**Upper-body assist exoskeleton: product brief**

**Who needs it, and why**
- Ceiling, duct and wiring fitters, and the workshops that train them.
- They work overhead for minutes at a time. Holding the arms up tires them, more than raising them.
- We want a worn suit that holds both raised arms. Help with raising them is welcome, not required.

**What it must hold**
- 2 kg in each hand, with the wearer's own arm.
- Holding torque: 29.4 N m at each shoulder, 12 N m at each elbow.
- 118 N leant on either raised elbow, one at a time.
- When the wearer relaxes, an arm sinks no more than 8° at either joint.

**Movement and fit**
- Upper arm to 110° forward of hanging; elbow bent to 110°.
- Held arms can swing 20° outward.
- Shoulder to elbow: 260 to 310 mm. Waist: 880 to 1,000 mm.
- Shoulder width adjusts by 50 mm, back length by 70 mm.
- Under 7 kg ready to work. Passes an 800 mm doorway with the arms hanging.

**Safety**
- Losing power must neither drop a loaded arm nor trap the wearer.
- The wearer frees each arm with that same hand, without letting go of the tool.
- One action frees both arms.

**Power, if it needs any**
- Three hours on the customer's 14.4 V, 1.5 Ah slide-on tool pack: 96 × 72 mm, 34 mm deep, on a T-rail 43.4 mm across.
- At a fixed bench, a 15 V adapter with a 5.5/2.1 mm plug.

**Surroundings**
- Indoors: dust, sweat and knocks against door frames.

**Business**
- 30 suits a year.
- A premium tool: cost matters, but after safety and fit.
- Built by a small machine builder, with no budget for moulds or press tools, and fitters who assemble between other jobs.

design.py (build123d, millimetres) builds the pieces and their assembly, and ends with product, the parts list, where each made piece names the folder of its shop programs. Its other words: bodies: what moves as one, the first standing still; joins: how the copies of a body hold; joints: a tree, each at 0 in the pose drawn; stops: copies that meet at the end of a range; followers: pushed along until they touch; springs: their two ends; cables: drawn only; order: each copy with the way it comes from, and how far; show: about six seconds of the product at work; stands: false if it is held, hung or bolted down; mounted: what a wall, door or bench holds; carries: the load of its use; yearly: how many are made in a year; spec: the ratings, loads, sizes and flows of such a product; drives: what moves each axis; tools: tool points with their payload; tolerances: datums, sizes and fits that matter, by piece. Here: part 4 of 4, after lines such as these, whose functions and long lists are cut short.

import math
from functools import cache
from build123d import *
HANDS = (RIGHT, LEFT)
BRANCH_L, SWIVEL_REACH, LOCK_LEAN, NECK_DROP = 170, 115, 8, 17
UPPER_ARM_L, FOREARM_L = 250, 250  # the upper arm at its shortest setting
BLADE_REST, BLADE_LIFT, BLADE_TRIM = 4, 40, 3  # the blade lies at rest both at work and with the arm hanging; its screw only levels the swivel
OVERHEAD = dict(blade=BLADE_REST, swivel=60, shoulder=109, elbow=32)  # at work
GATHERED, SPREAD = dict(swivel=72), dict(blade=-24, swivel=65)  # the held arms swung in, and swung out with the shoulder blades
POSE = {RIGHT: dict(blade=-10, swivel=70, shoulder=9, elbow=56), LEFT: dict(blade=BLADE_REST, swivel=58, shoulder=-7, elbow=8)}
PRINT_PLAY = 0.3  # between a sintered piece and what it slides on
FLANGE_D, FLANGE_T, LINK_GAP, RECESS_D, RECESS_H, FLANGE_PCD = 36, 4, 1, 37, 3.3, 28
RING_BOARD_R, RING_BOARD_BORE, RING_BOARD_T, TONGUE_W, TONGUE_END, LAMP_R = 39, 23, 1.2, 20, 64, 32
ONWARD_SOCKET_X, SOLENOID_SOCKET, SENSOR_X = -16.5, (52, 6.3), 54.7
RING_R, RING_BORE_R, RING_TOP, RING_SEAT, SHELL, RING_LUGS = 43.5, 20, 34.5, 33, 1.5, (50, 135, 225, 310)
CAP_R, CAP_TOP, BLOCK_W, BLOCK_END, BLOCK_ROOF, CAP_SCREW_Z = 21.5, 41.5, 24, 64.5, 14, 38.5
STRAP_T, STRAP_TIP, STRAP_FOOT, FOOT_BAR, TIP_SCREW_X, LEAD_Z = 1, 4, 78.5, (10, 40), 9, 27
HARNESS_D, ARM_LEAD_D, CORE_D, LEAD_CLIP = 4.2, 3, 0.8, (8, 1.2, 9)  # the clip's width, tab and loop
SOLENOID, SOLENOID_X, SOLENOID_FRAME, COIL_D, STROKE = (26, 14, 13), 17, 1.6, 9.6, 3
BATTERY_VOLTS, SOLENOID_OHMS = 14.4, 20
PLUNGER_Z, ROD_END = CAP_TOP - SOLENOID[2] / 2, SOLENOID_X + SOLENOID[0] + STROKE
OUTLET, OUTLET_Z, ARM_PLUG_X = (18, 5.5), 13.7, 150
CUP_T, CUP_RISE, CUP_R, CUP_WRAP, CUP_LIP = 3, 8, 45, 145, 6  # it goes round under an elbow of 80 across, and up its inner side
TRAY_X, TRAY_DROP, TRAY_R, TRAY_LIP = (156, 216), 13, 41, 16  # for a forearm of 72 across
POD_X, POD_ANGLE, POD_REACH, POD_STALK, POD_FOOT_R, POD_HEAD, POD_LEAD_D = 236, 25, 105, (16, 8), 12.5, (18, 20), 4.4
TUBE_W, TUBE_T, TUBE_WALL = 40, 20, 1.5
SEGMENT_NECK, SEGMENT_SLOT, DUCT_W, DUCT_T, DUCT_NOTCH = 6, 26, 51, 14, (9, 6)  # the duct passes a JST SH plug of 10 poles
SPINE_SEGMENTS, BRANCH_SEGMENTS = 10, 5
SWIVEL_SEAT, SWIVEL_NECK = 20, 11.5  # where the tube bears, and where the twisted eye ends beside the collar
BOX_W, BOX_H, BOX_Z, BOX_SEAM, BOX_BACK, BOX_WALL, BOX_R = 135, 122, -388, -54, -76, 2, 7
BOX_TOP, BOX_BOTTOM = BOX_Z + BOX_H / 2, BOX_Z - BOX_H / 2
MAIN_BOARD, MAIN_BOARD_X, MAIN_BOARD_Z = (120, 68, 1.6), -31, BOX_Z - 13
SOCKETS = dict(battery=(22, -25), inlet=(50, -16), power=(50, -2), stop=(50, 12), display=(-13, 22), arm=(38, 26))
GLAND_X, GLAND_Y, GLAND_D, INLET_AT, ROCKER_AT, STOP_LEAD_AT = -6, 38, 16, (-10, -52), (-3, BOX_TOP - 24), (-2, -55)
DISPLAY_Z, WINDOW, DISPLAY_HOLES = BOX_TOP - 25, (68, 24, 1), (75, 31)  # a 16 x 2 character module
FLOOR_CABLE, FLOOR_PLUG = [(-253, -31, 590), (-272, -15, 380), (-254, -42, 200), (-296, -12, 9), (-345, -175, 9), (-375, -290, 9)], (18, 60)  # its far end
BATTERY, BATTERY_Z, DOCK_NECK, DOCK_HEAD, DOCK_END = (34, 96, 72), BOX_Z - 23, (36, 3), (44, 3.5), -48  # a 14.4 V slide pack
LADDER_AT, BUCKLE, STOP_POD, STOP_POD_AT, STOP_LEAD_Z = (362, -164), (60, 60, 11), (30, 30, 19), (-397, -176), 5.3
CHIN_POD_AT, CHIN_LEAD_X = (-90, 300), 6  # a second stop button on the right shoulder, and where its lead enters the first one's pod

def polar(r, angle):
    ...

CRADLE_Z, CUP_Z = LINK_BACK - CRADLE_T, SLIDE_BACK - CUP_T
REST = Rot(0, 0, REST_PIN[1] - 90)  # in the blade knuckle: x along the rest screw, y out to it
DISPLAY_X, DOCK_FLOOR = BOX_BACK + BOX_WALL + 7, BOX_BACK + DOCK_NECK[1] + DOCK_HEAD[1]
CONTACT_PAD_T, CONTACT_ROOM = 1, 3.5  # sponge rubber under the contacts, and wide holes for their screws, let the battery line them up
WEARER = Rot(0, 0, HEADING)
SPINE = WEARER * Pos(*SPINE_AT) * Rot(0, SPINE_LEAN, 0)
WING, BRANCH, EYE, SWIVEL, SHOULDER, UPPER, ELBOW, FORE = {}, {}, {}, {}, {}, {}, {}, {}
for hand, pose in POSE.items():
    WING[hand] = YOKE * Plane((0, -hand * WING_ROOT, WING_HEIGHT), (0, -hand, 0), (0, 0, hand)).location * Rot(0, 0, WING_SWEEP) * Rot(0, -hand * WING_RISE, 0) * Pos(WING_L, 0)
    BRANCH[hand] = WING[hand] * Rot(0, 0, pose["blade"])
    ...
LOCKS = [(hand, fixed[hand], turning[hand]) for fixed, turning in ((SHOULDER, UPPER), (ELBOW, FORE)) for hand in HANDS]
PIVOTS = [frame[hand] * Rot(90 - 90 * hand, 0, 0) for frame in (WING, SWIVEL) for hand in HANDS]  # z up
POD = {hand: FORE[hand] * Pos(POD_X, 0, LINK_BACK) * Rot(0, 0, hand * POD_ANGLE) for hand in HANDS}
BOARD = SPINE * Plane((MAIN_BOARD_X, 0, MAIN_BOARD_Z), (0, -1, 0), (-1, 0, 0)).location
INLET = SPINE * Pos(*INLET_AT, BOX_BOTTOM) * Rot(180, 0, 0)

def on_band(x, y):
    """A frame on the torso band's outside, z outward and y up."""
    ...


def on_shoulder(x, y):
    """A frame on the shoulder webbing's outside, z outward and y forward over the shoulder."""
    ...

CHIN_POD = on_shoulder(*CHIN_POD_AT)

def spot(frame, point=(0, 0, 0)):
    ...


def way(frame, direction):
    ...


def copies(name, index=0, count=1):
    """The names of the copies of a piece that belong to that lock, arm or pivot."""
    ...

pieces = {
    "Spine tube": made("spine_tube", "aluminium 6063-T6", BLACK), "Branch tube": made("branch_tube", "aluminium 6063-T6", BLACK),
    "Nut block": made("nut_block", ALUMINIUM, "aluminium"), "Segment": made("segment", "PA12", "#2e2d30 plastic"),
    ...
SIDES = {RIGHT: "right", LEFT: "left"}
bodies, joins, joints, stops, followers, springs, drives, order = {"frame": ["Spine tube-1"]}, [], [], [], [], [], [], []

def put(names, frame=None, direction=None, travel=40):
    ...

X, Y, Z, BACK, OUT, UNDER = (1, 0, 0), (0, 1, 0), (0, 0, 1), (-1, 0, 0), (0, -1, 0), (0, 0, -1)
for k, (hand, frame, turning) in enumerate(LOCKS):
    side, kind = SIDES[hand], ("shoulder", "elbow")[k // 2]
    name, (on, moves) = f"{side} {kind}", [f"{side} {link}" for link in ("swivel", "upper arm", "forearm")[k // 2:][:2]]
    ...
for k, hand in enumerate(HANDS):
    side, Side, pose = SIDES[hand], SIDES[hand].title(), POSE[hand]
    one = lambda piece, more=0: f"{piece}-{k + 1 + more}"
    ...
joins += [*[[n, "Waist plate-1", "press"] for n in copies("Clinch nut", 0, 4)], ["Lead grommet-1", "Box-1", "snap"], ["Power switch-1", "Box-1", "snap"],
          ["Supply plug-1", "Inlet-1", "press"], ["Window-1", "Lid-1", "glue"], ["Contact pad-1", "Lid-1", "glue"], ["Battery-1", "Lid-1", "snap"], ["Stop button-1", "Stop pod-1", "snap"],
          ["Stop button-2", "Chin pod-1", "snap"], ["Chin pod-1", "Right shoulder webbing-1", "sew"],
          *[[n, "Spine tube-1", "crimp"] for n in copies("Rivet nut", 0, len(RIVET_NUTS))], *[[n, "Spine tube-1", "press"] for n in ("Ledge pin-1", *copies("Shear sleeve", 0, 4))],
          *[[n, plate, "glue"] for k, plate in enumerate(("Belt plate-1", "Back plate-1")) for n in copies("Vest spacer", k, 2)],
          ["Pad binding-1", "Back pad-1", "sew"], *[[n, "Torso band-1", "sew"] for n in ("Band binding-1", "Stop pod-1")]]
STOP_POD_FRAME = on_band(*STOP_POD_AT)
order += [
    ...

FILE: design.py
    *[put(n, SPINE, UNDER, 420) for n in copies("Segment", 0, SPINE_SEGMENTS)],
    *[step for k, hand in enumerate(HANDS) for step in (
        put(f"@{SIDES[hand]} branch", WING[hand], X), put(f"Pivot pin-{k + 1}", PIVOTS[k], Z, 70), put(f"Pivot clip-{k + 1}", PIVOTS[k], BACK, 15),
        put([f"Rest pin-{k + 1}", f"Blade stop-{k + 1}"], PIVOTS[k], Z, 60), put(f"Rest screw-{k + 1}", BRANCH[hand] * REST, X, 20),
        put(f"@{SIDES[hand]} arm", SWIVEL[hand], X, 50), put(f"Pivot pin-{k + 3}", PIVOTS[k + 2], Z, 70), put(f"Pivot clip-{k + 3}", PIVOTS[k + 2], BACK, 15),
        put(f"Swivel stop-{k + 1}", PIVOTS[k + 2], Z, 60))],
    put("@waist plate", SPINE, X), put(copies("Waist screw", 0, 2), SPINE, X), put(copies("Vest spacer", 0, 2), SPINE, X), put("Belt plate-1", SPINE, X),
    put("@back pad", SPINE, X, 120), put("Torso band-1", SPINE, UNDER, 400), {"put": ["Band binding-1"], "in_place": "wound"}, {"put": ["Right seam tape-1", "Left seam tape-1"], "in_place": "wound"},
    put(copies("Back cushion", 0, 2), SPINE, X), put(copies("Vest screw", 0, 4), SPINE, X, 50), put("Buckle-1", SPINE, X), {"put": ["Right belt-1", "Left belt-1"], "in_place": "threaded"},
    put(copies("Ladder lock", 0, 2), SPINE, Z), {"put": ["Right chest strap-1", "Left chest strap-1"], "in_place": "threaded"}, put("Stop pod-1", SPINE, X), put("Stop button-1", SPINE, X),
    put("Chin pod-1", CHIN_POD, Z), put("Stop button-2", CHIN_POD, Z),
    put("Box-1", SPINE, BACK, 60), put(copies("Box screw", 0, 4), SPINE, BACK, 80), put([*copies("Gland", 0, 2), "Lead grommet-1"], SPINE, Z, 15), put(copies("Gland nut", 0, 2), SPINE, UNDER, 10),
    {"put": ["Cable tie-3"], "in_place": "tied"}, put("Inlet-1", SPINE, UNDER), put("Inlet nut-1", SPINE, Z, 15), put("Power switch-1", SPINE, OUT), put("Main board-1", SPINE, BACK), put(copies("Board screw", 0, 5), SPINE, BACK),
    put("@lid", SPINE, BACK), put(copies("Lid screw", 0, 4), SPINE, BACK), put("Battery-1", SPINE, Y, 120), put("Supply plug-1", SPINE, UNDER), put("Floor plug-1", WEARER, Z)]


def cable(d, finish, *legs, bend=6):
    """A lead along straights, with bends of so many diameters. A leg is (body, frame, points)."""
    corners = [(body, (frame * Pos(*p)).position) for body, frame, points in legs for p in points]
    points, through = [p for _, p in corners], []
    ways = [(b - a).normalized() for a, b in zip(points, points[1:])]
    turns = [0, *[math.tan(math.radians(a.get_angle(b)) / 2) for a, b in zip(ways, ways[1:])], 0]
    room = [(b - a).length / max(s + t, 1e-9) for a, b, s, t in zip(points, points[1:], turns, turns[1:])]
    stations = [(corners[0][0], points[0], ways[0])]
    for k in range(1, len(points) - 1):
        radius = min(room[k - 1], room[k], bend * d)
        start, end, chord = points[k] - ways[k - 1] * radius * turns[k], points[k] + ways[k] * radius * turns[k], (ways[k - 1] + ways[k]).normalized()
        middle = points[k] + (ways[k] - ways[k - 1]).normalized() * radius * (math.hypot(1, turns[k]) - 1) if turns[k] > 0.3 else None
        stations += [(corners[k][0], p, w) for p, w in ((start, ways[k - 1]), (middle, chord), (end, ways[k])) if p is not None]
    for body, point, heading in [*stations, (corners[-1][0], points[-1], ways[-1])]:
        if not through or (point - Vector(through[-1][1])).length > 1:
            through.append([body, [round(v, 2) for v in point], [round(v, 4) for v in heading]])
    return {"d": d, "finish": finish, "through": through}


def two_leads(d, finishes, *legs, poles=()):
    """Two leads side by side along that way. poles: where they begin, if they leave their plug apart."""
    through, leads = cable(2 * d, None, *legs, bend=3)["through"], [[], []]
    across = next(c for a, b in zip(through, through[1:]) if (c := Vector(a[2]).cross(Vector(b[2]))).length > 0.1)
    poles = sorted(poles, key=lambda pole: -across.dot(Vector(pole)))
    for body, point, heading in through:
        across = (across - Vector(heading) * across.dot(Vector(heading))).normalized()
        for lead, side in zip(leads, (1, -1)):
            lead.append([body, [round(v, 2) for v in Vector(point) + across * side * (d + 0.2) / 2], heading])
    for lead, pole in zip(leads, poles):
        lead[0][1] = pole
    return [{"d": d, "finish": finish, "through": lead} for finish, lead in zip(finishes, leads)]


# Supply: the battery, 14.4 V, or 15 V 5 A from an adapter by the floor cable, through two diodes, a 2 A fuse and the power switch.
# Rail V, 14.4 V 1.8 A at most: four ring boards (60 mA of lamps each, lit for a second when a lock changes) and their Hall sensors, by the harness of each arm.
# Rail VM, rail V through both stop buttons in series: four solenoids, each on its own transistor. One at a time gets 0.72 A for 0.1 s, and is then held on 0.2 A by pulses.
# Rail 5 V, 0.1 A, from the main board's regulator: controller, display and buzzer.
# The buzzer has a 0.47 F capacitor of its own, and sounds whenever rail VM fails, whatever the controller does.
# The main board also measures the current of rail VM to each arm; when it drops, by a broken lead or a thumb switch, the controller sounds the buzzer for three seconds.
# Each harness has 10 cores and ends at the shoulder's ring board; 7 go on to the elbow's, and 2 from there to the thumb switch. All cores are AWG 28, 0.8 across.
# The two solenoids of an arm return their current through its thumb switch, so the switch frees that arm whatever the controller does.
# An arm locks only while current flows. Thumb switch, either stop button, a flat battery or a broken lead all leave the release springs on the pawls:
# a loaded pawl stays in, so nothing falls, and it leaves as soon as the wearer lifts that arm.
# Each lead is fitted with its plugs on: its small plug passes box wall, ducts, outlet and shaft, and glands, grommets and bushes are split.
# Through the hollow shafts the cores lie loose in a sleeve, so that they can twist.
# The lead between the stop buttons is cut 60 longer than drawn, for the chest strap's adjustment.
# The harnesses' spare length for the shoulder width lies looped in the box
# The arm lead's spare length for the elbow slide lies in a loop under the link cover; it is drawn out through the outlet, and tied anew.
DUCT, LOOP = (TUBE_W / 2 + PRINT_PLAY + DUCT_W / 2) / 2, 33
ARCH = [(ONWARD_SOCKET_X, 0, 29), (ONWARD_SOCKET_X, 0, 38.2), (1.6, 0, 38.2), (1.6, 0, 22)]
SPARE_X, SPARE_R = 67, 12  # the loop's middle, and the corners that it is drawn round
SPARE_LOOP = [(46, 0, -4.7), *[(SPARE_X + x, y, 0.5 + 1.8 * k) for k, (x, y) in enumerate(polar(SPARE_R, a) for a in range(-120, 301, 60))], (80, 0, OUTLET_Z)]
THUMB_POLES = [(ONWARD_SOCKET_X, y, ARCH[0][2]) for y in (2, -3)]  # ground and switch line, the second and the seventh of the onward socket
SOCKET, RED_BLACK = (TONGUE_END - 1, 0, LEAD_Z), ("#c0281e rubber", "black rubber")
cables = []
for hand in HANDS:
    side, y, low = SIDES[hand], -hand, -hand
    on_board = MAIN_BOARD_X - MAIN_BOARD[2] - 3
    cables += [
        cable(HARNESS_D, "black rubber",
              ("frame", SPINE, [(on_board, y * GLAND_Y, MAIN_BOARD_Z + 33), (on_board, y * GLAND_Y, BOX_TOP - 31), (GLAND_X, y * GLAND_Y, BOX_TOP - 18), (GLAND_X, y * GLAND_Y, BOX_TOP + 31), (0, y * DUCT, -274), (0, y * DUCT, 52)]),
              ("frame", WING[hand], [(-32, 0, low * LOOP)]), (f"{side} branch", BRANCH[hand], [(8, 0, low * LOOP), (21, 0, low * DUCT), (BRANCH_L - SWIVEL_SEAT - 6, 0, low * DUCT), (BRANCH_L - SWIVEL_SEAT + 7, 0, low * LOOP)]),
              (f"{side} branch", EYE[hand], [(-2, -12, low * 44)]), (f"{side} swivel", SWIVEL[hand], [(8, -22, low * 44)]),
              (f"{side} swivel", SHOULDER[hand], [(SWIVEL_REACH - 12, hand * 22, LEAD_Z + 2), (SWIVEL_REACH - 22, 0, LEAD_Z), (STRAP_FOOT, 0, LEAD_Z), SOCKET])),
        cable(ARM_LEAD_D, "#d8d5d0 rubber", (f"{side} swivel", SHOULDER[hand], ARCH),
              (f"{side} upper arm", UPPER[hand], [(-1.5, 0, 8), (-1.5, 0, -4.7), *SPARE_LOOP, (102, 0, OUTLET_Z), (122, 0, LEAD_Z - LINK_GAP), (ARM_PLUG_X - 4, 0, LEAD_Z - LINK_GAP)])),
        cable(ARM_LEAD_D, "#d8d5d0 rubber", (f"{side} upper arm", UPPER[hand], [(ARM_PLUG_X + 4, 0, LEAD_Z - LINK_GAP)]), (f"{side} upper arm", ELBOW[hand], [SOCKET])),
        *two_leads(CORE_D, ("black rubber",) * 2, (f"{side} upper arm", ELBOW[hand], ARCH), (f"{side} forearm", FORE[hand], [(-1, 0, 8), (-1, 0, -4.3), (POD_X - 1, 0, -4.3)]),
                   (f"{side} forearm", POD[hand], [(0, 0, -POD_STALK[1] / 2), (POD_REACH - 2, 0, -POD_STALK[1] / 2), (POD_REACH, 0, -6)]),
                   poles=[spot(ELBOW[hand], pole) for pole in THUMB_POLES])]
for k, (hand, frame, _) in enumerate(LOCKS):
    (x, y), beside = SOLENOID_SOCKET, (SOLENOID[1] + BLOCK_W) / 4 - SHELL / 2
    cables += two_leads(CORE_D, RED_BLACK, (f"{SIDES[hand]} {('swivel', 'upper arm')[k // 2]}", frame,
                                            [(SOLENOID_X + 4, COIL_D / 2, PLUNGER_Z), (SOLENOID_X + 8, beside, PLUNGER_Z), (x, beside, PLUNGER_Z + 2), (x, y, LEAD_Z + 1)]))
on_main = lambda name, dx=0, z=9: (SOCKETS[name][0] + dx, SOCKETS[name][1], z)
round_edge = lambda name: [(62.8, SOCKETS[name][1], -8), (62.8, SOCKETS[name][1], 17), on_main(name, 0, 17), on_main(name)]
cables += [
    cable(10, "black rubber", ("frame", INLET, [(0, 0, 72), (0, 0, 130)]), ("frame", WEARER, FLOOR_CABLE), bend=50),
    *two_leads(1.6, RED_BLACK, ("frame", SPINE, [(DOCK_FLOOR - CONTACT_PAD_T, DOCK_END + 6, BATTERY_Z)]), ("frame", BOARD, [(-DOCK_END - 6, BATTERY_Z - MAIN_BOARD_Z, 20), on_main("battery", 0, 20), on_main("battery")])),
    *two_leads(1.6, RED_BLACK, ("frame", INLET, [(0, 0, -13), (0, 0, -21)]), ("frame", BOARD, round_edge("inlet"))),
    *two_leads(1.6, RED_BLACK, ("frame", SPINE, [(ROCKER_AT[0], 17 - BOX_W / 2, ROCKER_AT[1]), (ROCKER_AT[0], 23.5 - BOX_W / 2, ROCKER_AT[1]), (ROCKER_AT[0], 23.5 - BOX_W / 2, BOX_Z + 5)]), ("frame", BOARD, round_edge("power"))),
    cable(2, "#d8d5d0 rubber", ("frame", SPINE, [(DISPLAY_X + 6, 13, DISPLAY_Z)]), ("frame", BOARD, [(-13, DISPLAY_Z - MAIN_BOARD_Z, 20), on_main("display", 0, 20), on_main("display")])),
    *two_leads(1.3, ("#9a9690 rubber",) * 2, ("frame", BOARD, [on_main("stop"), on_main("stop", 0, 17), (54, 62, 17)]), ("frame", SPINE, [(*STOP_LEAD_AT, BOX_TOP - 12), (*STOP_LEAD_AT, BOX_TOP + 17)]),
          *[("frame", on_band(x, y), [(0, 0, z)]) for x, y, z in ((-75, -272, 17), (-108, -238, 4), (-132, -208, 2), (-150, -178, -2), (-165, -205, -8), (-195, -225, -6), (-250, -225, -6), (-300, -200, -6), (-345, -185, -6), (-385, -178, -6))],
          ("frame", STOP_POD_FRAME, [(0, 12, -6), (0, 37, -6), (0, 37, STOP_LEAD_Z), (0, 0, STOP_LEAD_Z)])),
    *two_leads(1.3, ("#9a9690 rubber",) * 2, ("frame", CHIN_POD, [(0, 0, STOP_LEAD_Z), (0, 22, STOP_LEAD_Z)]),
          *[("frame", on_shoulder(x, y), [(0, 0, z)]) for x, y, z in ((-90, 345, 4), (-77, 370, 4), (-64, 398, 4), (-62, 450, 5))],
          ("frame", STOP_POD_FRAME, [(CHIN_LEAD_X, 60, STOP_LEAD_Z - 0.5), (CHIN_LEAD_X, 0, STOP_LEAD_Z - 0.5)]))]


def both_arms(**angles):
    """Moves those joints of both arms to those angles."""
    return {f"{SIDES[hand]} {joint}": angle - POSE[hand][joint] for hand in HANDS for joint, angle in angles.items()}


def release(stroke):
    return {f"{side} {kind} release": stroke for side in SIDES.values() for kind in ("shoulder", "elbow")}


# The wearer's arms do the lifting, and the ratchets hold them; the solenoids only let the pawls in.
product = {
    "name": "Upper-body assist exoskeleton",
    "yearly": 30,
    "pieces": pieces, "bodies": bodies, "joins": joins, "joints": joints, "stops": stops, "followers": followers, "springs": springs, "drives": drives, "cables": cables, "order": order,
    "tolerances": {"together": [[plate, piece] for plate in ("Yoke plate", "Yoke inner plate") for piece in ("Spine tube", "Blade fork")]},  # the seats of the shear sleeves
    "tools": [{"on": f"Forearm tray-{k + 1}", "at": spot(FORE[hand], (FOREARM_L, 0, CRADLE_Z - TRAY_R)), "payload_kg": 2} for k, hand in enumerate(HANDS)],
    "show": [{"move": {**release(STROKE), **both_arms(blade=BLADE_REST)}, "seconds": 0.7}, {"move": both_arms(**OVERHEAD), "seconds": 1.7},
             {"move": release(0), "seconds": 0.3}, {"light": True, "seconds": 0.5},
             {"move": both_arms(**GATHERED), "seconds": 0.9}, {"move": both_arms(**SPREAD), "seconds": 1.2}, {"move": both_arms(**OVERHEAD), "seconds": 0.9}],
    "stands": False, "mounted": ["Back plate-1", "Belt plate-1"],  # the wearer's trunk holds both, through the webbings
    "carries": [{"on": [f"Forearm tray-{k + 1}"], "newtons": 37} for k in range(2)],  # 2 kg, with forearm and hand
    "spec": {"grams": 6100, "volts": BATTERY_VOLTS, "watts": 4, "run_hours": 3,
             "loads": [*[{"on": f"{SIDES[hand].title()} elbow cup-1", "newtons": 118, "way": way(UPPER[hand], (0, -hand, 0)),  # the shoulder's whole rating, leant on the elbow
                          "at": spot(UPPER[hand], (UPPER_ARM_L, hand * (CUP_RISE - CUP_R), CUP_Z - CUP_R))} for hand in HANDS],
                       *[{"joint": f"{side} {kind}", "newton_metres": torque} for side in SIDES.values() for kind, torque in (("blade", 24), ("shoulder", 29.4), ("elbow", 12))]]},
}
